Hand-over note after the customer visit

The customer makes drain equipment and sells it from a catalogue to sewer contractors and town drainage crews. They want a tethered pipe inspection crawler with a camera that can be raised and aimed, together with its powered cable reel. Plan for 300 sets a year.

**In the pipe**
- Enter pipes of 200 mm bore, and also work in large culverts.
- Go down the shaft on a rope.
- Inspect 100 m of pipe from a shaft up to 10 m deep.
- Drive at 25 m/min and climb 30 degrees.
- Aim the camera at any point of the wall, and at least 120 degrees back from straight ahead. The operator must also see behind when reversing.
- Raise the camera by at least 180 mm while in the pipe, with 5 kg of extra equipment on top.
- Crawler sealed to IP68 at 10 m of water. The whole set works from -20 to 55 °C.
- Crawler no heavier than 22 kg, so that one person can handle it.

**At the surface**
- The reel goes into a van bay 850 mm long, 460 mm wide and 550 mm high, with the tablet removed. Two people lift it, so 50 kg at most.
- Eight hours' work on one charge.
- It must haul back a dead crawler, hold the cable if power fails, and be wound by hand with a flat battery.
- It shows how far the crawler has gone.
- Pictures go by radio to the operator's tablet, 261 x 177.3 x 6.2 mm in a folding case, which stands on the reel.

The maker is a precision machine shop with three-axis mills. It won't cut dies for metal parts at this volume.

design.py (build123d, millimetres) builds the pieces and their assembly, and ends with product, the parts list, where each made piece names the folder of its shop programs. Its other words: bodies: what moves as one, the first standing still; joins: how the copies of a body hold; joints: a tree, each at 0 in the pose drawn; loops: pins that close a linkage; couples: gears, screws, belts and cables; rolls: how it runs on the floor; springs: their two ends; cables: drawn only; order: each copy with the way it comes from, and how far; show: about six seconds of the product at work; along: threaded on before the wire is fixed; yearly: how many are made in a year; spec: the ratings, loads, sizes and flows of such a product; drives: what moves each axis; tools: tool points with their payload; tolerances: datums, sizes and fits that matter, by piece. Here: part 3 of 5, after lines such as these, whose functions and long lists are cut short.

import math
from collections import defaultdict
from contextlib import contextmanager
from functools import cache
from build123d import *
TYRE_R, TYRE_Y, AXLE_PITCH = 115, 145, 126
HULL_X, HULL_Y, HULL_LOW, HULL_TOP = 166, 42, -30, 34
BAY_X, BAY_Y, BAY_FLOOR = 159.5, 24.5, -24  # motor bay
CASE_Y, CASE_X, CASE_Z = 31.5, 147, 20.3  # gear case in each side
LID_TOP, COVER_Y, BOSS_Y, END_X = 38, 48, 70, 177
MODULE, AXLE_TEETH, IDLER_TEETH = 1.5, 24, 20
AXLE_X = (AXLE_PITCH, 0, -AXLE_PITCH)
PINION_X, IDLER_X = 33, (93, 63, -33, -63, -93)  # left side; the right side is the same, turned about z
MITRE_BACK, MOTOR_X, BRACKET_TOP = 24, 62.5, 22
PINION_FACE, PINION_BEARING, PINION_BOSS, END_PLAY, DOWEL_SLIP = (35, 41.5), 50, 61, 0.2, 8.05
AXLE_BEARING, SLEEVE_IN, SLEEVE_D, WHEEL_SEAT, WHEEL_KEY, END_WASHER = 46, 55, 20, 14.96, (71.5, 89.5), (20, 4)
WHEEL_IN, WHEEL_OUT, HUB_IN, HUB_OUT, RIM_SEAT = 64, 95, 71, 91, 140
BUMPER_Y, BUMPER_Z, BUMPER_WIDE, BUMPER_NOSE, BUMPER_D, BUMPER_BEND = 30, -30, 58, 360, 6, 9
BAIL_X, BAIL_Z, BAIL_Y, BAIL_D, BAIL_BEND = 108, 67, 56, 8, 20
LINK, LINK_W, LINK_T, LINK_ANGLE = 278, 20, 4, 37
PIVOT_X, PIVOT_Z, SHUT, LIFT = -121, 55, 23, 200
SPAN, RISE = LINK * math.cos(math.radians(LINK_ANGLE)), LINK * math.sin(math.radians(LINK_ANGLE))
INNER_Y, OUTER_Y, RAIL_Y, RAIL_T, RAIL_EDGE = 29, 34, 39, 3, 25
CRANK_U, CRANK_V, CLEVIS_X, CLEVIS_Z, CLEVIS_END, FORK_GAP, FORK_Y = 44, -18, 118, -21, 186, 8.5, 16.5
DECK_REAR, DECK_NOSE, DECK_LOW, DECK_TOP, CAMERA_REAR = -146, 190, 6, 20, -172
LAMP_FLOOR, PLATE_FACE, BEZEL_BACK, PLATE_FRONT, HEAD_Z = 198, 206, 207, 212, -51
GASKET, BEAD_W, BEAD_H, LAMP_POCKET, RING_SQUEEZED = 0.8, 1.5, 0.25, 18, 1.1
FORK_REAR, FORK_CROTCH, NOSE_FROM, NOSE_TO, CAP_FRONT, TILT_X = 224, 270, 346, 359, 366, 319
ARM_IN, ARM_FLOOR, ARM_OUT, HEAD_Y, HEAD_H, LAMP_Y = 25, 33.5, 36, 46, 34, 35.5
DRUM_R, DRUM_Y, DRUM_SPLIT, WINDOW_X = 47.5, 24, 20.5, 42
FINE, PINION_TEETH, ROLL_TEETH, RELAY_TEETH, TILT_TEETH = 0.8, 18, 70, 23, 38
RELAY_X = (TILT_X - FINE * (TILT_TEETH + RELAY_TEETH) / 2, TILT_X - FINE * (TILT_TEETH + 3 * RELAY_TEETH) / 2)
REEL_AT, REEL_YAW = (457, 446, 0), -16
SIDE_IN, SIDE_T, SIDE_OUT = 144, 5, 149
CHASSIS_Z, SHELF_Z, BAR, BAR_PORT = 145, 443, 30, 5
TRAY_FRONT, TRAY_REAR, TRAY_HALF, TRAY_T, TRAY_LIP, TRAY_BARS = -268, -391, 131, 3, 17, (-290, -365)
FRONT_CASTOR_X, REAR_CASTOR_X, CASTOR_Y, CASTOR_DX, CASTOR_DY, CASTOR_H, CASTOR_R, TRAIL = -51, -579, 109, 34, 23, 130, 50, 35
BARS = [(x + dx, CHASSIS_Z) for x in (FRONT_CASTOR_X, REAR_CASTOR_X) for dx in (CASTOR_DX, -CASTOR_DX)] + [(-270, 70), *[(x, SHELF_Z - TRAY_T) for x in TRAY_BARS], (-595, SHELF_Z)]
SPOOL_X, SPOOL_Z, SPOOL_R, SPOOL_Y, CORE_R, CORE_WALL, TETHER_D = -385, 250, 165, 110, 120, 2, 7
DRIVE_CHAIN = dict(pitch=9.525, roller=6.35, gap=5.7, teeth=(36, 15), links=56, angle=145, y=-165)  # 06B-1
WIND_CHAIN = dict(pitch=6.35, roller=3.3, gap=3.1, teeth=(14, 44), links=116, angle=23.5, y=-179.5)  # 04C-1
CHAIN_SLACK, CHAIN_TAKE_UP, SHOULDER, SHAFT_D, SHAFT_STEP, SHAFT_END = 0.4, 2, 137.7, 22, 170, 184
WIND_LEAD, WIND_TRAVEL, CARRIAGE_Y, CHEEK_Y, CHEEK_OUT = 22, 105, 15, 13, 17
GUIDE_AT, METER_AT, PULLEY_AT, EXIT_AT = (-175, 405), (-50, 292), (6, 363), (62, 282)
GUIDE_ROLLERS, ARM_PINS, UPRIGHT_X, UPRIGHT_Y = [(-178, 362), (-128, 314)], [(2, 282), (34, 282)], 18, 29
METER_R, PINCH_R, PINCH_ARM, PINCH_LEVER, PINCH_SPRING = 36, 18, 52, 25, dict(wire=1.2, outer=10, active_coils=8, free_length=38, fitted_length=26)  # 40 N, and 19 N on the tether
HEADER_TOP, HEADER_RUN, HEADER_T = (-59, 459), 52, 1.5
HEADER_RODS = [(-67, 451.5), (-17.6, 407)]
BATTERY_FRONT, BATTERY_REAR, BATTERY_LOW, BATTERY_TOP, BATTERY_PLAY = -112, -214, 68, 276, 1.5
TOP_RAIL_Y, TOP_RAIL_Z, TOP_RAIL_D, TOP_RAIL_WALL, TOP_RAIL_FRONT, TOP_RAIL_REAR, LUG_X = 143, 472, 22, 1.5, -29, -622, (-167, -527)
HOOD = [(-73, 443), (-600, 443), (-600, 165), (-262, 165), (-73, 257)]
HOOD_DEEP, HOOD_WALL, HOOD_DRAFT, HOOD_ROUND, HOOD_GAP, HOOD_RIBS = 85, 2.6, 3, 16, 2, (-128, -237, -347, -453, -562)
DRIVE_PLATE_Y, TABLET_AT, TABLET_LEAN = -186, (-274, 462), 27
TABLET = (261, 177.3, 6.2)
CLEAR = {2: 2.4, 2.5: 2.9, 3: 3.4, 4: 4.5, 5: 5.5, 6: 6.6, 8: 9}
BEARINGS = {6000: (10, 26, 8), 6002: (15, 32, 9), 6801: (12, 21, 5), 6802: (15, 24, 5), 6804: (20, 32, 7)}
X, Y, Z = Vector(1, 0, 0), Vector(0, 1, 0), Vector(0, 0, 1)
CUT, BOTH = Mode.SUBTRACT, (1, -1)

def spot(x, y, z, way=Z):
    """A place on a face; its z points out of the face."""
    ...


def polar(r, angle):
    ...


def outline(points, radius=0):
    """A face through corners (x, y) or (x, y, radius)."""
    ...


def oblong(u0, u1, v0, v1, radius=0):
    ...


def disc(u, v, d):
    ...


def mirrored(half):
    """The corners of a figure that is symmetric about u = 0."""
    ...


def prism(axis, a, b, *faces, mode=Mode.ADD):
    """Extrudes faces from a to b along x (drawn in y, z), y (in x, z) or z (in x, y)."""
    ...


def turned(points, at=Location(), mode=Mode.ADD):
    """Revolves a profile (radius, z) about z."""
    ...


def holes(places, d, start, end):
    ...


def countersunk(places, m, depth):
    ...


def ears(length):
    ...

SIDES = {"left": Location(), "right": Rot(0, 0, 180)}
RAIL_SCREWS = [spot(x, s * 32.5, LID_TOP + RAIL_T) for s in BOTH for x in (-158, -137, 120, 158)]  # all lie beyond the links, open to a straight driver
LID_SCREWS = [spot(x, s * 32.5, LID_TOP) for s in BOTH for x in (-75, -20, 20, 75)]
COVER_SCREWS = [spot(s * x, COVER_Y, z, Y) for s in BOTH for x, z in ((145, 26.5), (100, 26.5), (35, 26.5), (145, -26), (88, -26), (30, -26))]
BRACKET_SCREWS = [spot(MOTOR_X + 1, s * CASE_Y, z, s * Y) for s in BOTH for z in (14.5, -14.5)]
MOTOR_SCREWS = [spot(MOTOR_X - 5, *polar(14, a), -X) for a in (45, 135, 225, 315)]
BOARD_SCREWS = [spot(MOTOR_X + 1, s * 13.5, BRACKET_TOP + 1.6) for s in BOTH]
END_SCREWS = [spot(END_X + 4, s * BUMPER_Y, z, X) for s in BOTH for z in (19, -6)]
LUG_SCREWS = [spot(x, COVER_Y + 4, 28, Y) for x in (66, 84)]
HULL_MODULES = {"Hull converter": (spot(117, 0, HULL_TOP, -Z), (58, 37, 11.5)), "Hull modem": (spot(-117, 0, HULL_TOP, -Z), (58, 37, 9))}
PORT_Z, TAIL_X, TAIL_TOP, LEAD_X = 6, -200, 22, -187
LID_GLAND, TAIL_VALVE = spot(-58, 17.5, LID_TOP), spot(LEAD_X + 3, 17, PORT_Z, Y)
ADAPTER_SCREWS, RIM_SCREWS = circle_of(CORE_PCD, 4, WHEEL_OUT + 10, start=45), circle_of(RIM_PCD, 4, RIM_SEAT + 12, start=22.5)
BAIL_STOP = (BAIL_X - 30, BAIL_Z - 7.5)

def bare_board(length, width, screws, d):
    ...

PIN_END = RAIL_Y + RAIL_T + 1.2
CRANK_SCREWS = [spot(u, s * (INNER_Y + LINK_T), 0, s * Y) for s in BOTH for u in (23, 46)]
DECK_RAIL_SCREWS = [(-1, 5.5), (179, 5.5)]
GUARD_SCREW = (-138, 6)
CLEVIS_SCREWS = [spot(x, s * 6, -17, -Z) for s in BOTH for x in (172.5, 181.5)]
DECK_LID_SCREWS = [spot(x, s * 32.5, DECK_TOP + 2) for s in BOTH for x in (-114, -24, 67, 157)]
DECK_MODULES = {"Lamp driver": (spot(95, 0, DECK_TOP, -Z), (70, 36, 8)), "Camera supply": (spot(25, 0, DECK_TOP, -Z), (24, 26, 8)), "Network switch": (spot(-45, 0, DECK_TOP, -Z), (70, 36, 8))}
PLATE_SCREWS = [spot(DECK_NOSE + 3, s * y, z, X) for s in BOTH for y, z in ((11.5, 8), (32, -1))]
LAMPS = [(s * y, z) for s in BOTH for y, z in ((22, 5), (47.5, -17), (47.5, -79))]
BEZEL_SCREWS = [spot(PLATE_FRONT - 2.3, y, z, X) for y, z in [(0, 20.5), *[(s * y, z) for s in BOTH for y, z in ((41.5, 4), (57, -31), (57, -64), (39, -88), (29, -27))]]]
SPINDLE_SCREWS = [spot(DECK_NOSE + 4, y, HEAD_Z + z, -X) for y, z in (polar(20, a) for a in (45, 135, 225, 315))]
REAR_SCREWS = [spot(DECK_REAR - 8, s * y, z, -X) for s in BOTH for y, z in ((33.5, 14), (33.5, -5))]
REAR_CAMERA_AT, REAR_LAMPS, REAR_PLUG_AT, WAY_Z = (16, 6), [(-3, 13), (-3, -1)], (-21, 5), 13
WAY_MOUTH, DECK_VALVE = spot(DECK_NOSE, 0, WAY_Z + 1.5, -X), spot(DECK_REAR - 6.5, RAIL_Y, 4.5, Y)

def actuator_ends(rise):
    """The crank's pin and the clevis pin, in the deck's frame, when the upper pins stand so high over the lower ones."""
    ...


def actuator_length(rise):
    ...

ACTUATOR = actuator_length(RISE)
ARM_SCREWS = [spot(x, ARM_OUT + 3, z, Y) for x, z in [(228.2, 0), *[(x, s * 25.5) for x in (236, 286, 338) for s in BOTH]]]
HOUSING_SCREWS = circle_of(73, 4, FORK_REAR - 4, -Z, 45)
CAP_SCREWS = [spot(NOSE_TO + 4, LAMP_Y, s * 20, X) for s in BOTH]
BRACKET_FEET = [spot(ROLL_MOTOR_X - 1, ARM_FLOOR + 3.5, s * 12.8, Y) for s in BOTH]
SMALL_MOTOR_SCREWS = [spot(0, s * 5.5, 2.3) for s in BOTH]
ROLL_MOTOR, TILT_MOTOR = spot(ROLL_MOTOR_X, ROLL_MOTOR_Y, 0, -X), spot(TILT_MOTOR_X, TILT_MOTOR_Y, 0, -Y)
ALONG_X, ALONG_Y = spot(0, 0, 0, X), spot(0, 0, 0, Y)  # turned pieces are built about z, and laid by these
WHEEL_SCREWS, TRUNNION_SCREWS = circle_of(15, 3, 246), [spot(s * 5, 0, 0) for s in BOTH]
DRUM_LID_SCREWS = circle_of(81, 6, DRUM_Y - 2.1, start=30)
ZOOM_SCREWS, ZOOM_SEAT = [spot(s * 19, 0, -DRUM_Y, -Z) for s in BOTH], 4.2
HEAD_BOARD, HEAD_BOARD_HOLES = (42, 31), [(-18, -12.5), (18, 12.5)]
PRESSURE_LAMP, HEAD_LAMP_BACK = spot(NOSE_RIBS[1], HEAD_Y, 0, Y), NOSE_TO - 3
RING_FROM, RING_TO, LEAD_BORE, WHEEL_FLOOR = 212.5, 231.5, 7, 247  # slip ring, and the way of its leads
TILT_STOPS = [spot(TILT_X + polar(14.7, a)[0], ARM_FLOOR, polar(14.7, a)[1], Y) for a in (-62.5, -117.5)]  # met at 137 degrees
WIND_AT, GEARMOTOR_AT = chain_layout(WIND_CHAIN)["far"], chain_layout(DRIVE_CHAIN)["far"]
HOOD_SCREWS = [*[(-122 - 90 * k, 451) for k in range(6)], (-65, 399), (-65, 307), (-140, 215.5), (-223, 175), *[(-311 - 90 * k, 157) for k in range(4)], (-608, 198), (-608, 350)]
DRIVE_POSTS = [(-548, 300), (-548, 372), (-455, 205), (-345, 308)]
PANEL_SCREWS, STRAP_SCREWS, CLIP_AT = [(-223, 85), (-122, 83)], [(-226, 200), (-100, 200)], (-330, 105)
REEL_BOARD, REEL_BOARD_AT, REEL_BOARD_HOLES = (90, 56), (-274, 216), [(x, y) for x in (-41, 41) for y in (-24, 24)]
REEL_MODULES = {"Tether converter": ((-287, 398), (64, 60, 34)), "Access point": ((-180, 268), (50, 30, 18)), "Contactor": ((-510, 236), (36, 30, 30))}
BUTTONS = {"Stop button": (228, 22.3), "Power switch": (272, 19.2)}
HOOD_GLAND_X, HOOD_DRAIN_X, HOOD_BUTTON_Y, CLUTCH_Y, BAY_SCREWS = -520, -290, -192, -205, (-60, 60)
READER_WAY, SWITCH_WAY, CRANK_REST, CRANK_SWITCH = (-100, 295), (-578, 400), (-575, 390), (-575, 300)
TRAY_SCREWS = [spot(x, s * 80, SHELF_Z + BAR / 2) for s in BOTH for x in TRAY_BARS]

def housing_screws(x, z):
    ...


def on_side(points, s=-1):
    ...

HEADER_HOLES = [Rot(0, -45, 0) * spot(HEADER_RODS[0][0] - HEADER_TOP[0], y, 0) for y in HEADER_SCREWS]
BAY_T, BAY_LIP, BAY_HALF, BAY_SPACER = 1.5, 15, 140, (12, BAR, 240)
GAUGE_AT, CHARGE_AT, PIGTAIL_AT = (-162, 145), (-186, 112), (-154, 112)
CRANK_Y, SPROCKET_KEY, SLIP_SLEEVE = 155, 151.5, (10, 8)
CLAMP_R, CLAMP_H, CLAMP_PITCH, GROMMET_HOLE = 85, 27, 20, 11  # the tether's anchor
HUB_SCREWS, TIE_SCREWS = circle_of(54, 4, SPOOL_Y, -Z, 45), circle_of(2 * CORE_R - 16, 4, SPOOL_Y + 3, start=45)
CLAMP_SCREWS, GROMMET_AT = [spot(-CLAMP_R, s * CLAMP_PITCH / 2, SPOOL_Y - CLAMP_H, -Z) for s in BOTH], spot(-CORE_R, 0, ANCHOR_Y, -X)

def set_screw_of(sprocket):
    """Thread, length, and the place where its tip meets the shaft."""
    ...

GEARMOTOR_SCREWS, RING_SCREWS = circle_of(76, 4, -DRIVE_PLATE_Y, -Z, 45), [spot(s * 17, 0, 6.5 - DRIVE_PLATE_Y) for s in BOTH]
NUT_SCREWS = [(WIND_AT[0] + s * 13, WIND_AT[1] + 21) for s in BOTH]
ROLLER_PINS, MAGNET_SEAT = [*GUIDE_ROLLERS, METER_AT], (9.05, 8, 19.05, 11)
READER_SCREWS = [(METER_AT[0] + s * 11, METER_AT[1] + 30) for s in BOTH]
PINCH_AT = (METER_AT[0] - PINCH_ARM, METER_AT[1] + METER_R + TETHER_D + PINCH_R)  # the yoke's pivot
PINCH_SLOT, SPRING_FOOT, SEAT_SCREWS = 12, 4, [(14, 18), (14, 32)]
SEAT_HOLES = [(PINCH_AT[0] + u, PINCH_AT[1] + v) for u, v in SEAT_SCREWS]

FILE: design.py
def hood_outline(grow):
    """The side cover's outline at its rim, moved outward."""
    corners = []
    for k, p in enumerate(HOOD):
        here = Vector(p)
        back, on = (Vector(HOOD[k - 1]) - here).normalized(), (Vector(HOOD[(k + 1) % len(HOOD)]) - here).normalized()
        corner = here - (back + on).normalized() * (grow / math.sin(math.radians(back.get_angle(on)) / 2))
        corners.append((corner.X, corner.Y))
    return outline(corners, 26 + grow)


def bead_path(sunk, *corners):
    """A bead's centre line, so far under the cover's skin: up one wall, across the face and down the other.
    Its ends are (x, z, the wall's outward angle) on the outline of the rim; corners between them are (x, z)."""
    lean, high = math.tan(math.radians(HOOD_DRAFT)), HOOD_DEEP - sunk

    def on_wall(x, z, angle, h):
        dx, dz = polar(-2.5 - sunk - lean * h, angle)
        return x + dx, -SIDE_OUT - h, z + dz

    first, *middle, last = corners
    points = [on_wall(*first, -5), on_wall(*first, high), *[(x, -SIDE_OUT - high, z) for x, z in middle], on_wall(*last, high), on_wall(*last, -5)]
    with BuildLine() as path:
        FilletPolyline(points, radius=HOOD_ROUND - sunk)
    return path.wire()

def hood_form(grow):
    """The cover's outer form grown all round: a drafted tub with five upright beads and two along it."""
    lean, (front, top), (rear, low), (knee, _), (_, chin) = math.tan(math.radians(HOOD_DRAFT)), HOOD[0], *HOOD[2:]
    slope = (chin - low) / (front - knee)
    under = lambda x: (x, low, -90) if x < knee else (x, low + slope * (x - knee), math.degrees(math.atan(slope)) - 90)
    beads = [(8, bead_path(5.5, (x, top, 90), under(x))) for x in HOOD_RIBS]
    beads += [(7.5, bead_path(5.7, (rear, top - 39, 180), (front, top - 39, 0))), (7.5, bead_path(5.7, (rear, low + 35, 180), (knee - 8, low + 35), (front - 30, chin + 26), (front, chin + 26, 0)))]
    with BuildPart() as form:
        loft([Plane.XZ.offset(SIDE_OUT + h) * hood_outline(grow - 2.5 - lean * h) for h in (0, HOOD_DEEP + grow)], ruled=True)
        fillet(form.faces().sort_by(Axis.Y)[0].edges(), HOOD_ROUND + grow)
        for radius, path in beads:
            sweep(Plane(path @ 0, z_dir=path % 0) * disc(0, 0, 2 * (radius + grow)), path)
        prism("y", -SIDE_OUT, 0, oblong(-700, 0, 0, 500), mode=CUT)
    return form.part


def hood_wall(z, y=HOOD_BUTTON_Y):
    """A place on the cover's rear wall."""
    lean = math.radians(HOOD_DRAFT)
    return Plane((HOOD[1][0] + 2.5 + (-y - SIDE_OUT) * math.tan(lean), y, z), x_dir=Z, z_dir=(-math.cos(lean), -math.sin(lean), 0)).location


def hood_floor(x):
    """A place under the cover."""
    lean = math.radians(HOOD_DRAFT)
    return Plane((x, HOOD_BUTTON_Y, HOOD[2][1] + 2.5 + (-HOOD_BUTTON_Y - SIDE_OUT) * math.tan(lean)), x_dir=X, z_dir=(0, -math.sin(lean), -math.cos(lean))).location


CLUTCH_WAY = hood_wall(GEARMOTOR_AT[1], CLUTCH_Y + HOOD_GAP)


@cache
def make_cover_gasket():
    with BuildPart() as gasket:  # squeezed by a third
        prism("y", -SIDE_OUT, -SIDE_OUT - 1.5 * HOOD_GAP, Face(hood_outline(16).outer_wire(), [hood_outline(-2).outer_wire()]))
        holes(on_side(HOOD_SCREWS), 6, -4, 0)
    return gasket.part


@cache
def make_side_cover():
    outside, inside = hood_form(0), hood_form(-HOOD_WALL)
    with BuildPart() as cover:
        prism("y", -SIDE_OUT, -SIDE_OUT - HOOD_WALL, hood_outline(16))
        add(outside)
        add(inside, mode=CUT)
        holes(on_side(HOOD_SCREWS), 7, -HOOD_WALL, 0)  # room for the plastic to grow
        for z, d in BUTTONS.values():
            holes([hood_wall(z)], d, -1, 4)
        holes([CLUTCH_WAY], GROMMET_HOLE, -1, 4)
        holes([hood_floor(HOOD_GLAND_X)], 16.2, -1, 4)
        holes([hood_floor(HOOD_DRAIN_X)], 5, -1, 4)
    return cover.part


@cache
def make_stop_button():
    with BuildPart() as button:  # for a 22 mm hole
        turned([(0, -42), (11, -42), (11, 0), (15, 0), (15, 6), (10, 6), (10, 14), (20, 16), (20, 26, 7), (0, 26)])
    return button.part


@cache
def make_power_switch():
    with BuildPart() as button:
        turned([(0, -30), (9.5, -30), (9.5, 0), (11, 0), (11, 2, 1), (7, 2), (7, 3), (0, 3)])
    return button.part


@cache
def make_reel_board():
    return bare_board(*REEL_BOARD, REEL_BOARD_HOLES, 3.2)


def castor_plate():
    prism("z", -2.5, 0, oblong(-CASTOR_DX - 9, CASTOR_DX + 9, -CASTOR_DY - 9, CASTOR_DY + 9, 6))
    holes([spot(s * CASTOR_DX, t * CASTOR_DY, 0) for s in BOTH for t in BOTH], CLEAR[6], 0, 2.5)


def castor_legs(top, x):
    z = CASTOR_R - CASTOR_H
    for s in BOTH:
        prism("y", s * 19, s * 21.5, outline([(-26, top), (x - 20, z + 25, 60), (x - 12, z - 13, 11), (x + 12, z - 13, 11), (x + 22, z + 25, 60), (26, top)]))
        prism("y", s * 21.5, s * 23, outline([(x - 11, z - 10, 9), (x + 11, z - 10, 9), (11, top - 2), (-11, top - 2)]))  # the pressed rib
        prism("y", s * 21.5, s * 27, Pos(x, z) * outline([polar(8, 60 * k) for k in range(6)]))
    prism("y", -29, 29, disc(x, z, 8))


@cache
def make_fixed_castor():
    with BuildPart() as bracket:
        castor_plate()
        castor_legs(-2.5, 0)
    return bracket.part


@cache
def make_swivel_plate():
    with BuildPart() as plate:
        castor_plate()
        turned([(0, -2.5), (26, -2.5), (26, -11), (6, -11), (6, -14.2), (14, -14.2), (14, -17), (0, -17)])
    return plate.part


@cache
def make_swivel_fork():
    with BuildPart() as fork:  # with its brake pedal
        turned([(6.1, -11.1), (27, -11.1), (27, -14.1), (6.1, -14.1)])
        prism("z", -14.1, -11.1, Face(oblong(-30, 26, -21.5, 21.5).outer_wire(), [disc(0, 0, 12.2).outer_wire()]))
        castor_legs(-14.1, -TRAIL)
        prism("y", -17, 17, outline([(-29, -11.1), (-29, -14.1), (-60, -26), (-82, -20), (-82, -17), (-60, -23)]))
    return fork.part


@cache
def make_castor_wheel():
    with BuildPart() as wheel:
        turned([(r, z) for z, r in mirrored([(18.8, 4.1), (18.8, 10), (11, 13), (11, 31), (14, 32), (14, 35)])])
        prism("z", -13.5, 13.5, *[Rot(0, 0, 45 * k) * oblong(11, 33, -1, 1) for k in range(8)])
    return wheel.part


@cache
def make_castor_tyre():
    with BuildPart() as tyre:
        turned([(r, z, *f) for z, r, *f in mirrored([(15, 34.9), (15, 38), (13.5, 39.5), (15, 41), (15, CASTOR_R, 6)])])
    return tyre.part


TABLET_FRAME = Plane((TABLET_AT[0], 0, TABLET_AT[1]), x_dir=Y, z_dir=(math.cos(math.radians(TABLET_LEAN)), 0, math.sin(math.radians(TABLET_LEAN)))).location


@cache
def make_tablet():
    with BuildPart() as tablet:
        prism("z", -TABLET[2] - 1, -1, oblong(-TABLET[0] / 2, TABLET[0] / 2, 2, TABLET[1] + 2, 8))
    return tablet.part


@cache
def make_tablet_case():
    """A tray with a lip, and a flap that folds behind it and under it."""
    half, high, shelf = TABLET[0] / 2 + 1.2, TABLET[1] + 4, SHELF_Z + BAR / 2
    with BuildPart() as tray:
        prism("z", -9, 0, oblong(-half, half, 0, high, 6))
        prism("z", -TABLET[2] - 1, -1, oblong(-TABLET[0] / 2, TABLET[0] / 2, 2, TABLET[1] + 2, 8), mode=CUT)
        prism("z", -1, 0, oblong(-half + 8, half - 8, 8, high - 8, 6), outline(mirrored([(60, high - 9), (54, high - 3.5)])), mode=CUT)
        prism("z", -7, -1.5, *[oblong(s * half - 2, s * half + 2, 35, high - 35) for s in BOTH], mode=CUT)  # openings for sockets and speakers
    top = (TABLET_FRAME * Pos(0, high - 1, -8)).position
    with BuildPart() as case:
        add(tray.part.moved(TABLET_FRAME))
        prism("y", -half, half, outline([(TABLET_AT[0], shelf), (TABLET_AT[0], TABLET_AT[1] + 0.5), (TABLET_AT[0] - 9, shelf + 2), (-380, shelf + 2), (top.X - 0.5, top.Z - 4), (top.X, top.Z), (top.X - 2.5, top.Z), (-384, shelf)]))
    return case.part


@cache
def make_tablet_tray():
    t, low = TRAY_T, SHELF_Z + BAR / 2 - TRAY_T
    with BuildPart() as tray:
        prism("y", -TRAY_HALF, TRAY_HALF, outline([(TRAY_FRONT, low + TRAY_LIP), (TRAY_FRONT, low, 2 * t), (TRAY_REAR, low, 2 * t), (TRAY_REAR, low + TRAY_LIP),
                                                   (TRAY_REAR + t, low + TRAY_LIP), (TRAY_REAR + t, low + t, t), (TRAY_FRONT - t, low + t, t), (TRAY_FRONT - t, low + TRAY_LIP)]))
        countersunk(TRAY_SCREWS, 4, t)
    return tray.part


# ---------------------------------------------------------------- putting it together
AT, BODIES, PIECES = defaultdict(list), defaultdict(list), {}
JOINS, JOINTS, COUPLES, ORDER, OPEN_GROUPS = [], [], [], [], []
SCREW_NAMES = {"ISO4762": "Cap screw", "ISO7380": "Button screw", "ISO10642": "Countersunk screw", "ISO4026": "Set screw"}
CAP, BUTTON, SUNK, SET = SCREW_NAMES
UPRIGHT, FLIP = spot(0, 0, 0, -Y), Rot(180, 0, 0)  # UPRIGHT stands a plate up in x, z
HULL = Pos(0, 0, TYRE_R)
DECK = HULL * Pos(0, 0, PIVOT_Z + RISE)
HEAD = DECK * Pos(0, 0, HEAD_Z)
REEL = Pos(*REEL_AT) * Rot(0, 0, REEL_YAW)
CARRIAGE, COVER = REEL * Pos(0, CARRIAGE_Y, 0), REEL * Pos(0, -HOOD_GAP, 0)
PINCH = CARRIAGE * Pos(PINCH_AT[0], 0, PINCH_AT[1])


def numbers(vector):
    return [round(v, 5) + 0.0 for v in vector]


def point(frame, *at):
    return numbers((frame * Pos(*at)).position)


def heading(frame, way):
    return numbers((frame * Pos(way)).position - frame.position)


def place(piece, body, where, **joins):
    AT[piece].append(where)
    copy = f"{piece}-{len(AT[piece])}"
    BODIES[body].append(copy)
    JOINS.extend([copy, other, kind] for kind, other in joins.items())
    return copy


def put(copies, frame=Location(), *moves, **how):
    """A step of the order; the moves lead from the place outward, in the given frame."""
    if len(moves) == 1:
        how.update({"from": heading(frame, moves[0].normalized()), "travel": round(moves[0].length, 1)})
    elif moves:
        how["path"] = [heading(frame, move) for move in moves]
    (OPEN_GROUPS[-1] if OPEN_GROUPS else ORDER).append({"put": copies, **how})


def fit(piece, body, where, *moves, **joins):
    copy = place(piece, body, where, **joins)
    put([copy], where, *moves)
    return copy


def fit_all(piece, body, frame, places, travel, *before, **joins):
    """Each copy comes along its own z, after the moves before; those that come the same way go in one step."""
    by_way = defaultdict(list)
    for where in places:
        by_way[tuple(heading(frame * where, Z))].append(place(piece, body, frame * where, **joins))
    for way, copies in by_way.items():
        put(copies, Location(), travel * Vector(way), *[Vector(heading(frame, move)) for move in before])
    return [copy for copies in by_way.values() for copy in copies]


@contextmanager
def group(name, frame=Location(), *moves):
    OPEN_GROUPS.append([])
    yield
    ORDER.append({"group": name, "steps": OPEN_GROUPS.pop()})
    put(["@" + name], frame, *moves)


def screws(standard, m, length, body, frame, places, *before, lock=True):
    """Only screws in plastics that thread lock would crack, and the battery's, go in dry."""
    piece = f"{SCREW_NAMES[standard]} M{m}x{length}" + ", thread lock" * lock
    PIECES[piece] = {"bought": f"{standard} M{m}x{length}", "finish": "stainless steel"}
    return fit_all(piece, body, frame, places, length + 2, *before)


def bearing(size, where, move, outer_body, inner_body, seat=None, shaft=None):
    """Presses a ball bearing into its seat or on to its shaft, and returns its inner ring."""
    # Seats of bearings, lip seals and the small dowels are drawn at nominal size; their grip lies in the fit's tolerance
    rings = []
    for ring, body, other in (("outer", outer_body, seat), ("inner", inner_body, shaft)):
        PIECES[f"Bearing {size} {ring}"] = {"bought": f"BEARING {size}"}
        rings.append(place(f"Bearing {size} {ring}", body, where, **({"press": other} if other else {})))
    put(rings, where, move)
    return rings[1]


def key(width, length, body, shaft, d, z, *moves):
    PIECES[f"Key {width}x{length}"] = {"bought": f"parallel key DIN6885 A {width} x {width} x {length}, steel C45", "material": "steel C45"}
    return fit(f"Key {width}x{length}", body, shaft * Plane((d / 2 - 0.6 * width, 0, z + length / 2), x_dir=Z, z_dir=X).location, *(moves or [10 * Z]))


def hinge(name, on, frame, moves=None, **more):
    """A joint about the frame's z."""
    JOINTS.append({"name": name, "type": "hinge", "on": on, "moves": moves or name, "at": point(frame, 0, 0, 0), "axis": heading(frame, Z), **more})


def meshes(follows, drive, ratio, driven_copy, driving_copy):
    COUPLES.append({"follows": follows, "drive": drive, "ratio": ratio, "between": [driven_copy, driving_copy]})


def modules(units, body, length):
    for name, (where, size) in units.items():
        fit(name, body, where, 20 * Z)
        screws(CAP, 3, length, body, where, ears(size[0]))


def wheel_train(name, side):
    """Bearings, pinion shaft, motor and mitre gears of one side. Returns the function that gives a frame at x, and the train's gears so far, by x: body, copy and teeth."""
    at = lambda x, spin=0: side * Pos(x, 0, 0) * ALONG_Y * Rot(0, 0, spin)
    half_tooth, pinion, motor = 180 / IDLER_TEETH, f"{name} pinion", f"{name} motor"
    shaft = at(PINION_X, half_tooth)
    cup = shaft * Pos(0, 0, BAY_Y)
    put([place("Needle bearing cup", "hull", cup, press="Hull-1"), place("Needle cage", "hull", cup)], cup, 20 * Z)  # the cage stands with its cup
    with group(f"{name} pinion shaft", shaft, 35 * Z):
        gears = {PINION_X: (pinion, fit("Pinion shaft", pinion, shaft), IDLER_TEETH)}
        bearing(6000, shaft * Pos(0, 0, PINION_BEARING), 10 * Z, "hull", pinion, shaft=gears[PINION_X][1])
    key(3, 10, pinion, shaft, 10, 12.5, 4 * Z, 60 * Y)
    mitre = fit("Mitre gear", pinion, shaft, -14 * Z, -60 * Y, glue=gears[PINION_X][1])
    hinge(pinion, "hull", shaft)
    face, apex = side * spot(MOTOR_X, 0, 0, -X), side * spot(PINION_X, 0, 0, X)
    with group(f"{name} motor unit", side, 4.5 * X, 70 * Z):
        fit("Motor bracket", "hull", side)
        unit = [place("Drive motor", "hull", face), place("Drive motor shaft", motor, face)]
        put(unit, face, -25 * Z)
        screws(CAP, 3, 10, "hull", side, MOTOR_SCREWS)
        key(3, 10, motor, face, 10, 7)
        meshes(motor, pinion, -1, fit("Mitre gear", motor, apex, -16 * Z, glue=unit[1]), mitre)
    hinge(motor, "hull", apex)
    return at, gears


def gear_case(name, side, at, gears):
    axles = {x: f"{name} {which} wheel" for x, which in zip(AXLE_X, ("front", "middle", "rear")[::1 if name == "left" else -1])}
    for x, body in axles.items():
        with group(f"{body} axle", at(x), 20 * Z):  # both bearings are pressed on at the bench; the 6801's outer ring slides into the hull's H7 seat
            axle = fit("Axle", body, at(x))
            key(5, 12, body, at(x), 15, 34)
            gears[x] = (body, fit("Axle gear", body, at(x), 60 * Z), AXLE_TEETH)
            bearing(6002, at(x) * Pos(0, 0, AXLE_BEARING), 48 * Z, "hull", body, shaft=axle)
            bearing(6801, at(x) * Pos(0, 0, CASE_Y - 5), -10 * Z, "hull", body, shaft=axle)
    for k, x in enumerate(IDLER_X):
        body, where = f"{name} idler {k + 1}", at(x, 0 if abs(x) == IDLER_X[1] else 180 / IDLER_TEETH)
        fit("Dowel 8x20", "hull", where * Pos(0, 0, 26), 22 * Z, press="Hull-1")
        with group(f"{body} with bush", where, 17 * Z):
            gears[x] = (body, fit("Idler", body, where), IDLER_TEETH)
            fit("Idler bush", body, where * Pos(0, 0, CASE_Y + 0.25), 12 * Z, press=gears[x][1])
        hinge(body, "hull", where)
    fit("Gear case seal", "hull", side * Pos(0, HULL_Y - 0.55, 0) * UPRIGHT, -55 * Z)
    cover = fit("Gear cover", "hull", side, 52 * Y)  # it slides on over the outer rings
    screws(CAP, 3, 12, "hull", side, COVER_SCREWS)
    for x, body in axles.items():
        with group(f"{body} sleeve", at(x), 38 * Z):
            fit("Seal sleeve", body, at(x))
            fit("Sleeve seal", body, at(x) * Pos(0, 0, SLEEVE_IN + 1.05), -5 * Z)
        fit("Axle seal", "hull", at(x) * Pos(0, 0, BOSS_Y - 14), 38 * Z, press=cover)  # its lip holds the hull's air and grease in
        fit("Axle seal", "hull", at(x) * Pos(0, 0, BOSS_Y) * FLIP, -38 * Z, press=cover)  # its lip holds the water out
    joint = lambda body: f"{name} drive" if body == f"{name} front wheel" else body
    train = [gears[x] for x in sorted(gears, reverse=name == "left")]
    for (driver, a, n), (follower, b, m) in zip(train, train[1:]):
        meshes(joint(follower), joint(driver), -n / m, b, a)
    for x, body in axles.items():
        hinge(joint(body), "hull", at(x), body)
    return [(body, at(x), x != 0) for x, body in axles.items()]


def wheel(body, at, large):
    key(5, 18, body, at, 15, WHEEL_KEY[0])
    with group(f"{body} hub", at, 30 * Z):
        core = fit("Wheel core" if large else "Small wheel core", body, at)
        fit("Large tread" if large else "Small tread", body, at, 35 * Z, overmould=core)
    fit("End washer", body, at * Pos(0, 0, HUB_OUT), 10 * Z)
    screws(SUNK, 6, 16, body, at, [Pos(0, 0, HUB_OUT + END_WASHER[1])])
    if large:
        fit("Wheel adapter", body, at, 12 * Z)
        screws(CAP, 5, 20, body, at, ADAPTER_SCREWS)
        put([place("Rim", body, at), place("Tyre", body, at)], at, 45 * Z)
        screws(CAP, 6, 25, body, at, RIM_SCREWS)


def build_hull():
    fit("Hull", "hull", HULL)
    trains = {name: wheel_train(name, HULL * side) for name, side in SIDES.items()}
    for side in SIDES.values():
        screws(SUNK, 4, 12, "hull", HULL * side, BRACKET_SCREWS)
    wheels = [axle for name, side in SIDES.items() for axle in gear_case(name, HULL * side, *trains[name])]
    fit("Drive board", "hull", HULL * Pos(0, 0, BRACKET_TOP), 20 * Z)
    screws(CAP, 3, 5, "hull", HULL, [side * p for side in SIDES.values() for p in BOARD_SCREWS])
    with group("hull lid", HULL, 20 * Z):
        fit("Hull lid", "hull", HULL)
        modules({name: (HULL * where, size) for name, (where, size) in HULL_MODULES.items()}, "hull", 6)
        fit("Lid seal", "hull", HULL * Pos(0, 0, HULL_TOP + 0.75), -20 * Z)
        fit("Gland M8", "hull", HULL * LID_GLAND, 8 * Z)
    screws(SUNK, 4, 12, "hull", HULL, LID_SCREWS)
    for piece, s in (("Front cover", 1), ("Rear cover", -1)):
        with group(piece.lower(), HULL, 10 * s * X):
            fit(piece, "hull", HULL)
            fit("Port seal", "hull", HULL * spot(s * (HULL_X + 0.75), 0, PORT_Z, s * X), -5 * Z)
    screws(CAP, 4, 20, "hull", HULL * SIDES["right"] * Pos(-4, 0, 0), END_SCREWS)
    tail = HULL * spot(TAIL_X, 0, PORT_Z, -X)
    put([place("Tether socket", "hull", tail), place("Bend guard", "hull", tail)], tail, 10 * Z)
    fit("Gland M10", "hull", HULL * spot(LEAD_X, 0, TAIL_TOP), 20 * Z)
    fit("Fill valve", "hull", HULL * TAIL_VALVE, 30 * Z)
    with group("bumper", HULL, 15 * X):
        hoop = fit("Bumper", "hull", HULL)
        fit_all("Bumper tab", "hull", HULL, [spot(END_X, s * BUMPER_Y, 0, X) for s in BOTH], 10, weld=hoop)
    fit_all("Washer M4", "hull", HULL, END_SCREWS, 5)
    screws(CAP, 4, 25, "hull", HULL, [p * Pos(0, 0, 0.8) for p in END_SCREWS])
    return wheels


def build_bail():
    for s in BOTH:
        lug = fit("Bail lug", "hull", HULL * Pos(0, s * (COVER_Y + 2), 0) * UPRIGHT, -10 * s * Z)
        screws(CAP, 4, 8, "hull", HULL, [spot(p.position.X, s * p.position.Y, p.position.Z, s * Y) for p in LUG_SCREWS])
        fit("Dowel 5x10", "hull", HULL * spot(BAIL_STOP[0], s * COVER_Y, BAIL_STOP[1], s * Y), 12 * Z, press=lug)
    with group("bail", HULL, 15 * Z, -300 * X):
        hoop = fit("Bail", "bail", HULL)
        for s in BOTH:
            fit("Bail eye", "bail", HULL * Pos(BAIL_X, s * BAIL_Y, BAIL_Z) * UPRIGHT, 10 * X, weld=hoop)
    for s in BOTH:
        fit("Thin nut M6", "hull", HULL * spot(BAIL_X, s * COVER_Y, BAIL_Z, -s * Y), 20 * X)
    fit_all("Bail screw", "hull", HULL, [spot(BAIL_X, s * (BAIL_Y + 4), BAIL_Z, s * Y) for s in BOTH], 19)
    hinge("bail", "hull", HULL * spot(BAIL_X, 0, BAIL_Z, Y), slack=True)


OUTER, INNER = HULL * Pos(PIVOT_X, 0, PIVOT_Z) * Rot(0, -LINK_ANGLE, 0), DECK * Pos(PIVOT_X, 0, 0) * Rot(0, LINK_ANGLE, 0)
CRANK_PIN, CLEVIS_PIN = ((DECK * Pos(end)).position for end in actuator_ends(RISE))
ACTUATOR_AT = Plane(CLEVIS_PIN, x_dir=Y, z_dir=CRANK_PIN - CLEVIS_PIN).location


def pivot_ends(rail, rail_body, s, fixed, sliding):
    """Bushes, washers and screws that hold one rail on two cross pins, each given as its link's body and frame."""
    for (body, frame), u in ((fixed, 0), (sliding, LINK)):
        end = frame * spot(u, s * (RAIL_Y + RAIL_T), 0, s * Y)
        fit("Pivot bush", body if u else rail_body, end, 6 * Z, **({} if u else {"press": rail}))
        tip = frame * spot(u, s * PIN_END, 0, s * Y)
        fit("Washer M5", body, tip, 5 * Z)
        screws(BUTTON, 5, 10, body, tip, [Pos(0, 0, 1)])


def build_lift():
    outer, inner = ("outer links", OUTER), ("inner links", INNER)
    with group("lift", HULL, 15 * Z):
        for (body, frame), name, y in ((inner, "Inner", INNER_Y), (outer, "Outer", OUTER_Y)):
            lay = lambda s: frame * Pos(0, s * (y + LINK_T / 2), 0) * (ALONG_Y if s > 0 and name == "Inner" else UPRIGHT)
            near = place(f"{name} link", body, lay(-1))
            put([near], frame, *([-15 * Y] if name == "Outer" else []))
            pins = fit_all(f"{name} cross pin", body, frame, [spot(u, 0, 0, Y) for u in (0, LINK)], 20, press=near)
            if name == "Inner":
                fit("Lift crank", body, frame, 10 * Y)
            far = place(f"{name} link", body, lay(1))
            put([far], frame, 20 * Y)
            JOINS.extend([pin, far, "press"] for pin in pins)
            for s, link in ((-1, near), (1, far)):
                if name == "Inner":
                    fit("Pivot bush", body, frame * spot(LINK / 2, s * (y + LINK_T), 0, s * Y), 6 * Z, press=link)
                else:
                    fit("Centre pin", body, frame * spot(LINK / 2, 0, 0, s * Y), -14 * Z, -60 * Y, press=link)
            if name == "Inner":
                screws(SUNK, 5, 12, body, frame, CRANK_SCREWS)
        for s, piece in ((1, "Left base rail"), (-1, "Right base rail")):
            pivot_ends(fit(piece, "hull", HULL, 22 * s * Y), "hull", s, outer, inner)
    screws(BUTTON, 4, 16, "hull", HULL, RAIL_SCREWS)
    for s in BOTH:
        rail = fit("Deck rail", "deck", DECK * Pos(0, s * (RAIL_Y + RAIL_T / 2), 0) * UPRIGHT, -10 * s * Z)
        pivot_ends(rail, "deck", s, inner, outer)
    with group("deck", DECK, 30 * Z):
        fit("Deck", "deck", DECK)
        fit("Lift clevis", "deck", DECK, -20 * Z)
        screws(CAP, 4, 20, "deck", DECK, CLEVIS_SCREWS)
    on_rail = lambda s, x, z: spot(x, s * (RAIL_Y + RAIL_T), z, s * Y)
    screws(BUTTON, 4, 10, "deck", DECK, [on_rail(s, *DECK_RAIL_SCREWS[0]) for s in BOTH])
    screws(CAP, 4, 10, "deck", DECK, [*[on_rail(s, *DECK_RAIL_SCREWS[1]) for s in BOTH], on_rail(1, *GUARD_SCREW)])
    put([place("Actuator case", "actuator case", ACTUATOR_AT), place("Actuator rod", "actuator rod", ACTUATOR_AT * Pos(0, 0, ACTUATOR))], DECK, -25 * Z, 200 * X)
    fit("Actuator pin", "inner links", INNER * spot(CRANK_U, -FORK_Y, CRANK_V, -Y), 36 * Z)
    fit("Actuator pin", "deck", DECK * spot(CLEVIS_X, -FORK_Y, CLEVIS_Z, -Y), 36 * Z)
    hinge("outer links", "hull", OUTER * UPRIGHT)
    hinge("inner links", "outer links", OUTER * spot(LINK / 2, 0, 0, -Y))
    hinge("deck", "inner links", INNER * UPRIGHT)
    hinge("actuator case", "deck", Pos(CLEVIS_PIN) * UPRIGHT)
    JOINTS.append({"name": "lift", "type": "slide", "on": "actuator case", "moves": "actuator rod", "at": point(ACTUATOR_AT, 0, 0, 170), "axis": heading(ACTUATOR_AT, Z),
                   "range": [round(actuator_length(rise) - ACTUATOR, 2) for rise in (SHUT, SHUT + LIFT)]})


def build_deck():
    with group("rear camera cover", DECK, -10 * X):
        fit("Rear camera cover", "deck", DECK)
        for piece, places in (("Rear camera", [REAR_CAMERA_AT]), ("Rear lamp", REAR_LAMPS), ("Lead plug", [REAR_PLUG_AT])):
            fit_all(piece, "deck", DECK, [spot(CAMERA_REAR, *p, -X) for p in places], 24)
        fit("Fill valve", "deck", DECK * DECK_VALVE, 8 * Z)
        fit("Rear gasket", "deck", DECK, 10 * X)
    screws(CAP, 3, 12, "deck", DECK, REAR_SCREWS)
    fit("Lead guard", "deck", DECK, -12 * Y)
    screws(CAP, 4, 12, "deck", DECK, [spot(GUARD_SCREW[0], -46, GUARD_SCREW[1], -Y)])
    with group("light plate", DECK, 10 * X):
        fit("Light plate", "deck", DECK)
        fit("Way seal", "deck", DECK * WAY_MOUTH * Pos(0, 0, -0.55), 5 * Z)
        fit("Head socket", "deck", HEAD * ALONG_X, 12 * Z, glue="Light plate-1")
    fit_all("Bonded seal M4", "deck", DECK, PLATE_SCREWS, 16)
    screws(CAP, 4, 10, "deck", DECK, [p * Pos(0, 0, 1) for p in PLATE_SCREWS])
    fit_all("Flood lamp", "deck", DECK, [spot(LAMP_FLOOR, *p, X) for p in LAMPS], 12)
    fit_all("Lamp seal", "deck", DECK, [spot(BEZEL_BACK - RING_SQUEEZED / 2, *p, X) for p in LAMPS], 5)
    fit("Light gasket", "deck", DECK, 8 * X)
    fit("Light bezel", "deck", DECK, 8 * X)
    screws(CAP, 2.5, 8, "deck", DECK, BEZEL_SCREWS)
    fit("Spindle seal", "deck", DECK * spot(PLATE_FRONT - 0.55, 0, HEAD_Z, X), 5 * Z)
    fit("Deck seal", "deck", DECK * Pos(0, 0, DECK_TOP - 0.55), 15 * Z)
    with group("deck lid", DECK, 20 * Z):  # last, when every lead of the deck is plugged in
        fit("Deck lid", "deck", DECK)
        modules({name: (DECK * where, size) for name, (where, size) in DECK_MODULES.items()}, "deck", 5)
    screws(CAP, 3, 6, "deck", DECK, DECK_LID_SCREWS)


CAMERA = HEAD * Pos(TILT_X, 0, 0) * ALONG_Y
HEAD_BOARD_AT = CAMERA * spot(0, -18, -0.5, -Y)


def head_motor(body, face):
    """A 16 mm gear motor with its screws and pinion; a gap of the pinion lies on the face's x."""
    turned_shaft = face * Rot(0, 0, 180 / PINION_TEETH)
    unit = [place("Head motor", "fork", face), place("Head motor shaft", body, turned_shaft)]
    put(unit, face, -80 * Z)
    screws(CAP, 2, 6, "fork", face, SMALL_MOTOR_SCREWS)
    hinge(body, "fork", face)
    return fit("Head pinion", body, turned_shaft, 10 * Z, glue=unit[1])

def build_head():
    axis, arms = HEAD * ALONG_X, [HEAD, HEAD * FLIP]
    with group("head", HEAD, 15 * X):
        fit("Fork", "fork", HEAD)
        tilt_pinion = head_motor("tilt motor", HEAD * TILT_MOTOR)
        with group("roll motor unit", HEAD, 25 * Y):
            fit("Roll motor bracket", "fork", HEAD)
            roll_pinion = head_motor("roll motor", HEAD * ROLL_MOTOR)
        screws(CAP, 2.5, 6, "fork", HEAD, BRACKET_FEET)
        tube = fit("Lead tube", "fork", axis, -30 * Z, glue="Fork-1")
        with group("roll cartridge", HEAD, -30 * X):
            housing = fit("Roll housing", "fork", axis)
            ring = bearing(6804, axis * Pos(0, 0, 225.5), -15 * Z, "fork", "deck", housing)
            fit("Roll seal", "fork", axis * Pos(0, 0, FORK_REAR - 4), -8 * Z, press=housing)
            fit("Housing seal", "fork", axis * Pos(0, 0, 226.5), 20 * Z)
            spindle = fit("Spindle", "deck", axis, -26 * Z, press=ring)
            fit("Roll spacer", "deck", axis * Pos(0, 0, 232.5), 12 * Z)
            bearing(6804, axis * Pos(0, 0, 234), 10 * Z, "fork", "deck", housing, spindle)
            put([place("Slip ring", "deck", axis, glue=spindle), place("Slip rotor", "fork", axis * Pos(0, 0, RING_TO - 7.9), glue=tube)], axis, -30 * Z)  # the rotor is set in soft silicone
            fit("Head plug", "deck", axis, -8 * Z, glue=spindle)
            meshes("roll motor", "head roll", -ROLL_TEETH / PINION_TEETH, roll_pinion, fit("Roll wheel", "deck", axis, 8 * Z))
            screws(SUNK, 3, 10, "deck", axis, WHEEL_SCREWS)
        screws(CAP, 3, 10, "fork", axis, HOUSING_SCREWS)
        sides = [arm * spot(TILT_X, 0, 0, Y) for arm in arms]
        fit_all("Tilt seal", "fork", Location(), [side * Pos(0, 0, ARM_IN + 0.2) for side in sides], 15, press="Fork-1")
        with group("camera", HEAD, 95 * X):
            drum = fit("Camera drum", "camera", CAMERA)
            put([place("Window", "camera", CAMERA), place("Window frame", "camera", CAMERA, glue=drum)], CAMERA, 8 * X)
            with group("zoom block", CAMERA, 42 * Z):
                fit("Zoom camera", "camera", CAMERA)
                fit("Head board", "camera", HEAD_BOARD_AT, 8 * Z)
                screws(CAP, 2, 6, "camera", HEAD_BOARD_AT, [spot(x, y, 1.6) for x, y in HEAD_BOARD_HOLES], lock=False)
            fit_all("Bonded seal M3", "camera", CAMERA, [p * Pos(0, 0, -ZOOM_SEAT) for p in ZOOM_SCREWS], 6)
            screws(CAP, 3, 10, "camera", CAMERA, [p * Pos(0, 0, 1 - ZOOM_SEAT) for p in ZOOM_SCREWS], lock=False)
            with group("drum lid", CAMERA, 8 * Z):
                fit("Drum lid", "camera", CAMERA)
                fit("Drum seal", "camera", CAMERA * Pos(0, 0, 18.9), -6 * Z)
            screws(CAP, 2, 6, "camera", CAMERA, DRUM_LID_SCREWS)
            fit("Fill valve", "camera", CAMERA * spot(0, 1.5 - DRUM_R, 0, -Y), 8 * Z)
        fit_all("Dowel 3x8", "fork", HEAD, [p * Pos(0, 0, -4.3) for p in TILT_STOPS], 8, press="Fork-1")
        for piece, side, seat in zip(("Hollow trunnion", "Tilt gear"), sides, ("Drum lid-1", drum)):
            with group(f"{piece.lower()} with bearing", side, 18 * Z):  # the 6802 is pressed on at the bench; its outer ring slides into the fork's H7 seat
                driver = fit(piece, "camera", side, glue=seat)  # flange sealant closes the seat
                bearing(6802, side * Pos(0, 0, ARM_FLOOR - 5), -14 * Z, "fork", "camera", shaft=driver)
            screws(CAP, 2.5, 20, "camera", side * Pos(0, 0, ARM_FLOOR + 4), TRUNNION_SCREWS)
        fit("Wire sleeve", "camera", sides[0] * Pos(0, 0, 17), 22 * Z, glue="Hollow trunnion-1")  # lines the way of the wires that twist
        # The drum's leads lie coiled in its lid's bore until the trunnion is in; their crimped contacts are drawn through one by one, and then click into the plug
        fit("Arm plug", "fork", HEAD, 10 * Y, glue="Fork-1")
        joint, teeth = "head tilt", TILT_TEETH
        for k, x in enumerate(RELAY_X):
            body, where = f"tilt idler {k + 1}", HEAD * spot(x, 0, 0, -Y) * Rot(0, 0, 180)
            fit("Dowel 4x16", "fork", where * Pos(0, 0, ARM_FLOOR - 6), 12 * Z, press="Fork-1")
            idler = fit("Tilt idler", body, where, 14 * Z)
            hinge(body, "fork", where)
            meshes(body, joint, -teeth / RELAY_TEETH, idler, driver)
            joint, teeth, driver = body, RELAY_TEETH, idler
        meshes("tilt motor", joint, -teeth / PINION_TEETH, tilt_pinion, driver)
        for k, arm in enumerate(arms):
            fit("Bonded seal M5", "fork", arm * PRESSURE_LAMP, 5 * Z)
            fit("Pressure lamp", "fork", arm * PRESSURE_LAMP * Pos(0, 0, 1), 10 * Z)
            with group(f"arm cover {k + 1}", arm, 15 * Y):
                fit("Arm cover", "fork", arm)
                fit("Arm seal", "fork", arm * Pos(0, ARM_OUT + 0.55, 0) * UPRIGHT, 5 * Z)
            screws(CAP, 2.5, 6, "fork", arm, ARM_SCREWS)
            fit("Head lamp", "fork", arm, 12 * X, glue="Fork-1")  # bedded in sealant, which closes its wire hole
            fit("Lamp cap", "fork", arm, 10 * X)
            screws(CAP, 3, 10, "fork", arm, CAP_SCREWS)
    for s in BOTH:
        screws(CAP, 4, 25, "deck", DECK, [p for p in SPINDLE_SCREWS if s * p.position.Y > 0], -5 * X, 100 * s * Y)
    hinge("head roll", "deck", axis * Pos(0, 0, 233), "fork")
    hinge("head tilt", "fork", sides[1], "camera", range=[-135, 135])


def across(x, z, y=0, frame=REEL):
    """A shaft across the reel; its z points to the near side."""
    return frame * Pos(x, y, z) * UPRIGHT


SPOOL, WIND, GEARMOTOR = across(SPOOL_X, SPOOL_Z), across(*WIND_AT), across(*GEARMOTOR_AT)
REEL_UNITS = {name: (across(*at, -SIDE_OUT), size) for name, (at, size) in REEL_MODULES.items()}
REEL_BOARD_FRAME = across(*REEL_BOARD_AT, -SIDE_OUT - 6)
INLINE_PLUG = REEL * Pos(-290, -180, 62) * Rot(0, 17, 0)


def plate_bearings(s):
    rings = []
    for at, body in (((SPOOL_X, SPOOL_Z), "drum"), (WIND_AT, "wind screw")):
        where = REEL * spot(at[0], 0, at[1], s * Y)
        housing = fit("Bearing housing", "reel", where, -10 * Z)
        size = 6804 if body == "drum" and s < 0 else 6002
        rings.append(bearing(size, where * Pos(0, 0, 147 - BEARINGS[size][2]), -12 * Z, "reel", body, housing))
        screws(CAP, 4, 10, "reel", REEL, on_side(housing_screws(*at), s))
    return rings


def plate_screws(s):
    screws(SUNK, 6, 12, "reel", REEL, on_side(BARS[:4], s))
    screws(SUNK, 6, 16, "reel", REEL, on_side([*BARS[4:], GUIDE_AT], s))
    screws(CAP, 5, 16, "reel", REEL, on_side(HEADER_RODS, s))


def build_drum():
    along = SPOOL * FLIP
    with group("drum", SPOOL, 320 * Z):
        for k, end in enumerate((along, SPOOL)):
            with group(f"drum end {k + 1}", end, *[20 * Z] * k):
                fit("Drum flange" if k else "Far drum flange", "drum", end)
                fit("Drum hub", "drum", end, 8 * Z)
                screws(CAP, 6, 12, "drum", end, HUB_SCREWS)
                if k:
                    fit("Tether clamp", "drum", end, -10 * Z)
                    screws(CAP, 6, 40, "drum", end, CLAMP_SCREWS)
                    fit_all("Nut M6", "drum", end, [p * FLIP * Pos(0, 0, CLAMP_H + 3) for p in CLAMP_SCREWS], 12)
            if not k:
                fit_all("Tie rod", "drum", SPOOL, [Pos(0, 0, -SPOOL_Y - 3) * p for p in TIE_SCREWS], 20)
                fit("Drum core", "drum", SPOOL, 230 * Z)
                fit("Grommet", "drum", SPOOL * GROMMET_AT, 6 * Z)
            screws(CAP, 6, 16, "drum", end, TIE_SCREWS)
        with group("drum shaft", SPOOL, 310 * Z):
            fit("Drum shaft", "drum", along)
            for s in BOTH:
                key(6, 20, "drum", along, SHAFT_D, s * 123 - 10)
        screws(SET, 6, 6, "drum", SPOOL, [spot(19.4, 0, s * 128, X) for s in BOTH])
        put([place("Tether coil", "drum", SPOOL)], in_place="wound")  # its turns are drawn as one solid
    hinge("drum", "reel", SPOOL)


def build_carriage():
    pins, rollers = [*ROLLER_PINS, PULLEY_AT, *ARM_PINS, PINCH_AT], ["Guide roller", "Guide roller", "Measuring wheel", "Top pulley"]
    on = lambda x, z, y=0: across(x, z, y, CARRIAGE)
    on_cheeks = lambda points, y: [spot(x, s * y, z, s * Y) for s in BOTH for x, z in points]
    with group("carriage", WIND, 320 * Z):
        fit("Carriage plate", "carriage", on(0, 0, CHEEK_Y + CHEEK_OUT))
        put([place("Wind screw", "wind screw", WIND), place("Wind follower", "carriage", CARRIAGE)], WIND, 140 * Z)
        fit("Guide bush", "carriage", on(*GUIDE_AT), 10 * Z)
        fit_all("Roller pin", "carriage", Location(), [on(*p) for p in pins], 10)
        for k, (piece, p) in enumerate(zip(rollers, pins)):
            body, where = f"roller {k + 1}", on(*p) * FLIP
            with group(body, where, -30 * Z):
                copy = fit(piece, body, where)
                if piece == "Measuring wheel":
                    fit("Magnet ring", body, where * Pos(0, 0, 8), 8 * Z, press=copy)
            hinge(body, "carriage", where)
        with group("pinch unit", PINCH, -30 * Y):
            yoke, axle = fit("Pinch yoke", "pinch yoke", PINCH), PINCH * spot(PINCH_ARM, 0, 0, -Y)
            fit("Pinch roller", "pinch roller", axle, 30 * X)
            fit("Dowel 8x24", "pinch yoke", axle * Pos(0, 0, -12), 28 * Z, press=yoke)
        fit("Pinch spring", "carriage", PINCH * Pos(PINCH_LEVER, 0, SPRING_FOOT), 10 * Z)
        fit("Spring seat", "carriage", PINCH, 25 * Z)
        fit("Carriage plate", "carriage", on(0, 0), 200 * Z)
        screws(CAP, 4, 10, "carriage", CARRIAGE, on_cheeks(NUT_SCREWS, CHEEK_OUT))
        screws(CAP, 4, 12, "carriage", CARRIAGE, on_cheeks([*ROLLER_PINS, *SEAT_HOLES, PINCH_AT], CHEEK_OUT))
        fit("Encoder reader", "carriage", CARRIAGE, 10 * Y)
        screws(CAP, 3, 12, "carriage", CARRIAGE, [spot(x, CHEEK_Y + 11, z, Y) for x, z in READER_SCREWS])
        for s, turn in ((1, Location()), (-1, FLIP)):
            fit("Roller arm", "carriage", CARRIAGE * Pos(0, 0, EXIT_AT[1]) * turn, 10 * Y)
            fit("Roller hanger", "carriage", CARRIAGE * Pos(0, 0, PULLEY_AT[1] - 9) * turn, 10 * Y)
            where = CARRIAGE * Pos(UPRIGHT_X, s * UPRIGHT_Y, EXIT_AT[1] + 32)
            fit("Upright roller", f"upright roller {s % 3}", where, 100 * X)
            hinge(f"upright roller {s % 3}", "carriage", where)
        screws(CAP, 4, 35, "carriage", CARRIAGE, on_cheeks(ARM_PINS, 42))
        screws(CAP, 4, 25, "carriage", CARRIAGE, on_cheeks([PULLEY_AT], 33))
        screws(CAP, 4, 20, "carriage", CARRIAGE, on_cheeks([(PULLEY_AT[0], PULLEY_AT[1] - 18)], 33))
        fit_all("Upright pin", "carriage", CARRIAGE, [spot(UPRIGHT_X, s * UPRIGHT_Y, PULLEY_AT[1] + 7) for s in BOTH], 95)
        with group("exit roller", CARRIAGE, 40 * X):
            fit("Exit pin", "carriage", on(*EXIT_AT))
            fit("Exit roller", "exit roller", on(*EXIT_AT), 80 * Z)
        screws(CAP, 4, 12, "carriage", CARRIAGE, on_cheeks([EXIT_AT], 42))
    fit("Guide rod", "reel", across(*GUIDE_AT), 300 * Z)
    hinge("exit roller", "carriage", on(*EXIT_AT))
    hinge("pinch yoke", "carriage", on(*PINCH_AT), range=[-4, 5.4], holds_by="load")  # the spring presses the roller on the tether
    hinge("pinch roller", "pinch yoke", axle)
    hinge("wind screw", "reel", WIND)
    JOINTS.append({"name": "level wind", "type": "slide", "on": "reel", "moves": "carriage", "at": point(on(*GUIDE_AT), 0, 0, 0), "axis": heading(REEL, Y), "range": [-WIND_TRAVEL - CARRIAGE_Y, WIND_TRAVEL - CARRIAGE_Y]})
    # The follower crosses to the other hand of the screw at each end; the ratio is that of one pass
    COUPLES.append({"follows": "level wind", "drive": "wind screw", "ratio": WIND_LEAD / 360, "between": ["Wind follower-1", "Wind screw-1"], "unit": True})


def build_frame():
    fit("Far plate", "reel", REEL)
    rings = plate_bearings(1)
    fit("Crank switch", "reel", REEL * on_side([CRANK_SWITCH], 1)[0], -10 * Z)
    fit("Crank switch nut", "reel", across(*CRANK_SWITCH, SIDE_IN), 25 * Z)
    fit_all("Castor bar", "reel", Location(), [across(*p) for p in BARS[:4]], 20)
    fit_all("Cross bar", "reel", Location(), [across(*p) for p in BARS[4:]], 20)
    fit_all("Header rod", "reel", REEL, [Pos(x, 0, z) * Rot(0, -90, 0) * UPRIGHT for x, z in HEADER_RODS], 20)
    bay = [spot(BARS[1][0] - BAR / 2, y, CHASSIS_Z, -X) for y in BAY_SCREWS]
    for where in reversed(bay):
        fit("Slot nut", "reel", REEL * where * Pos(0, 0, -2.2) * Rot(0, 0, 90), 220 * Y)
    fit("Bay spacer", "reel", across(BATTERY_FRONT + BAY_SPACER[0] / 2, CHASSIS_Z), -10 * X)
    fit("Battery bay", "reel", REEL, -300 * Y)
    screws(BUTTON, 6, 20, "reel", REEL, [spot(BATTERY_FRONT - BAY_T, y, CHASSIS_Z, -X) for y in BAY_SCREWS])
    for where in TRAY_SCREWS:
        fit("Slot nut M4", "reel", REEL * where * Pos(0, 0, -TRAY_T - 2.2), -240 * Y)
    build_drum()
    build_carriage()
    with group("near plate", REEL, -45 * Y):
        fit("Near plate", "reel", REEL)
        rings += plate_bearings(-1)
        panel = fit("Battery panel", "reel", REEL, 10 * Y)
        screws(CAP, 4, 12, "reel", REEL, on_side(PANEL_SCREWS))
        fit_all("Nut M4", "reel", REEL, [spot(x, 3 - SIDE_IN, z, Y) for x, z in PANEL_SCREWS], 8)
        fit_all("Drive post", "reel", Location(), [across(*p, (DRIVE_PLATE_Y - SIDE_OUT) / 2) for p in DRIVE_POSTS], 10)
        screws(CAP, 6, 16, "reel", REEL, [spot(x, -SIDE_IN, z, Y) for x, z in DRIVE_POSTS])
        fit("Gauge", "reel", across(*GAUGE_AT, -SIDE_IN), 20 * Z, snap=panel)  # its barbs aren't drawn
        fit("Charge socket", "reel", across(*CHARGE_AT, -SIDE_IN), 22 * Z)
        fit("Gland M16", "reel", across(*PIGTAIL_AT, -SIDE_IN), 15 * Z)
        fit("Gland M16 nut", "reel", across(*PIGTAIL_AT, 3 - SIDE_IN) * FLIP, 15 * Z)
    JOINS.extend([ring, shaft, "press"] for ring, shaft in zip(rings, ["Drum shaft-1", "Wind screw-1"] * 2))
    for s in BOTH:
        plate_screws(s)
    header = REEL * Pos(HEADER_TOP[0], 0, HEADER_TOP[1]) * Rot(0, 45, 0)
    fit("Header", "reel", header, 25 * Z)
    screws(BUTTON, 4, 10, "reel", header, HEADER_HOLES)
    fit("Tablet tray", "reel", REEL, 20 * Z)
    screws(SUNK, 4, 10, "reel", REEL, TRAY_SCREWS)
    with group("top rail", REEL, 35 * Z):
        rail = fit("Top rail", "reel", REEL)
        for s in BOTH:
            for x in LUG_X:
                fit("Rail lug", "reel", across(x, SHELF_Z, s * (SIDE_IN - 3)), -10 * Y, weld=rail)
        fit_all("Tube plug", "reel", REEL, [spot(TOP_RAIL_REAR, s * TOP_RAIL_Y, TOP_RAIL_Z, -X) for s in BOTH], 15, press=rail)  # their ribs aren't drawn
    screws(SUNK, 6, 12, "reel", REEL, [p for s in BOTH for p in on_side([(x, SHELF_Z) for x in LUG_X], s)])


def build_castors():
    for k, (x, y) in enumerate((x, s * CASTOR_Y) for x in (FRONT_CASTOR_X, REAR_CASTOR_X) for s in BOTH):
        top, body, swivel = REEL * Pos(x, y, CASTOR_H), f"castor wheel {k + 1}", f"swivel {k - 1}"
        fixed = x == FRONT_CASTOR_X
        axle = top * spot(0 if fixed else -TRAIL, 0, CASTOR_R - CASTOR_H, Y)
        frame = [place("Fixed castor", "reel", top)] if fixed else [place("Swivel plate", "reel", top), place("Swivel fork", swivel, top)]
        kind = "Fixed" if fixed else "Swivel"
        centre = place(f"{kind} castor wheel", body, axle)
        put([*frame, centre, place(f"{kind} castor tyre", body, axle, press=centre)], top, 100 * (X if fixed else -X))
        bolts = [(s * CASTOR_DX, t * CASTOR_DY) for s in BOTH for t in BOTH]
        for p in bolts:
            fit("Nut M6", "reel", top * spot(*p, -2.5, -Z), *([0.3 * p[0] * X, 130 * Z] if fixed else [2 * p[0] * X, 130 * Z]))
        fit_all("Washer M6", "reel", top, [spot(*p, BAR) for p in bolts], 20, 160 * (X if fixed else -X))
        screws(CAP, 6, 40, "reel", top, [spot(*p, BAR + 1.6) for p in bolts], 10 * Z, 160 * (X if fixed else -X))
        if not fixed:
            hinge(swivel, "reel", top * Pos(0, 0, -12))
        hinge(body, "reel" if fixed else swivel, axle)


def sprocket(piece, body, shaft, move, *screw_way):
    copy, (m, length, tip) = fit(piece, body, shaft, move), set_screw_of(piece)
    screws(SET, m, length, body, shaft, [tip * Pos(0, 0, length)], *screw_way)
    return copy


def build_reel_drive():
    key(6, 18, "drum", SPOOL, 20, SPROCKET_KEY, 4.5 * Z, 40 * X)
    large, pickoff = (sprocket(piece, "drum", SPOOL, 35 * Z, 60 * Y) for piece in ("Drum sprocket", "Pickoff sprocket"))
    rotor = SPOOL * Pos(0, 0, SHAFT_END - SLIP_SLEEVE[1])
    sleeve = fit("Rotor sleeve", "drum", rotor, 10 * Z, press="Drum shaft-1")  # it drives the slip ring's rotor, and gives to the shaft's run-out
    key(5, 12, "wind screw", WIND, 15, 170)
    wind = sprocket("Wind sprocket", "wind screw", WIND, 20 * Z, 35 * Y)
    with group("drum drive", SPOOL, 45 * Z):
        fit("Drive plate", "reel", REEL)
        put([place("Drum motor", "reel", GEARMOTOR), place("Drum motor shaft", "drum motor", GEARMOTOR)], GEARMOTOR, 32 * Z)
        screws(CAP, 5, 12, "reel", GEARMOTOR, GEARMOTOR_SCREWS)
        key(5, 12, "drum motor", GEARMOTOR, 15, 165)
        small = sprocket("Motor sprocket", "drum motor", GEARMOTOR, -22 * Z)
    screws(CAP, 6, 16, "reel", REEL, [spot(x, DRIVE_PLATE_Y - 4, z, -Y) for x, z in DRIVE_POSTS])
    put([place("Drum slip ring", "reel", SPOOL), place("Drum slip rotor", "drum", rotor, press=sleeve)], SPOOL, 22 * Z)
    screws(BUTTON, 4, 8, "reel", SPOOL, RING_SCREWS)
    hinge("drum motor", "reel", GEARMOTOR)
    for piece, chain, follows, between in (("Drive chain", DRIVE_CHAIN, "drum motor", [small, large]), ("Wind chain", WIND_CHAIN, "wind screw", [wind, pickoff])):
        copy = place(piece, "reel", SPOOL * Pos(0, 0, -chain["y"]) * Rot(0, 0, chain["angle"]))
        put([copy], in_place="wound")
        COUPLES.append({"follows": follows, "drive": "drum", "between": between, "belt": copy})
    # The crank is drawn stowed, where it presses its switch: once it is taken off to go on the drum shaft's flats, the contactor stays open
    rest = across(*CRANK_REST, SIDE_OUT - CRANK_Y) * FLIP * Rot(0, 0, 90)
    with group("hand crank", rest, 10 * Z):
        fit("Hand crank", "reel", rest)
        fit("Crank handle", "reel", rest * Pos(148, 0, CRANK_Y + 6), 8 * Z)
    fit("Thumb screw", "reel", rest * Pos(0, 0, CRANK_Y + 6), 14 * Z)


def build_reel_electrics():
    fit_all("Board spacer", "reel", REEL_BOARD_FRAME, [Pos(x, y, -6) for x, y in REEL_BOARD_HOLES], 10)
    fit("Reel board", "reel", REEL_BOARD_FRAME, 10 * Z)
    screws(CAP, 3, 12, "reel", REEL_BOARD_FRAME, [Pos(x, y, 1.6) for x, y in REEL_BOARD_HOLES])
    modules(REEL_UNITS, "reel", 6)
    fit_all("Gland M10", "reel", REEL, on_side([READER_WAY, SWITCH_WAY]), 10)
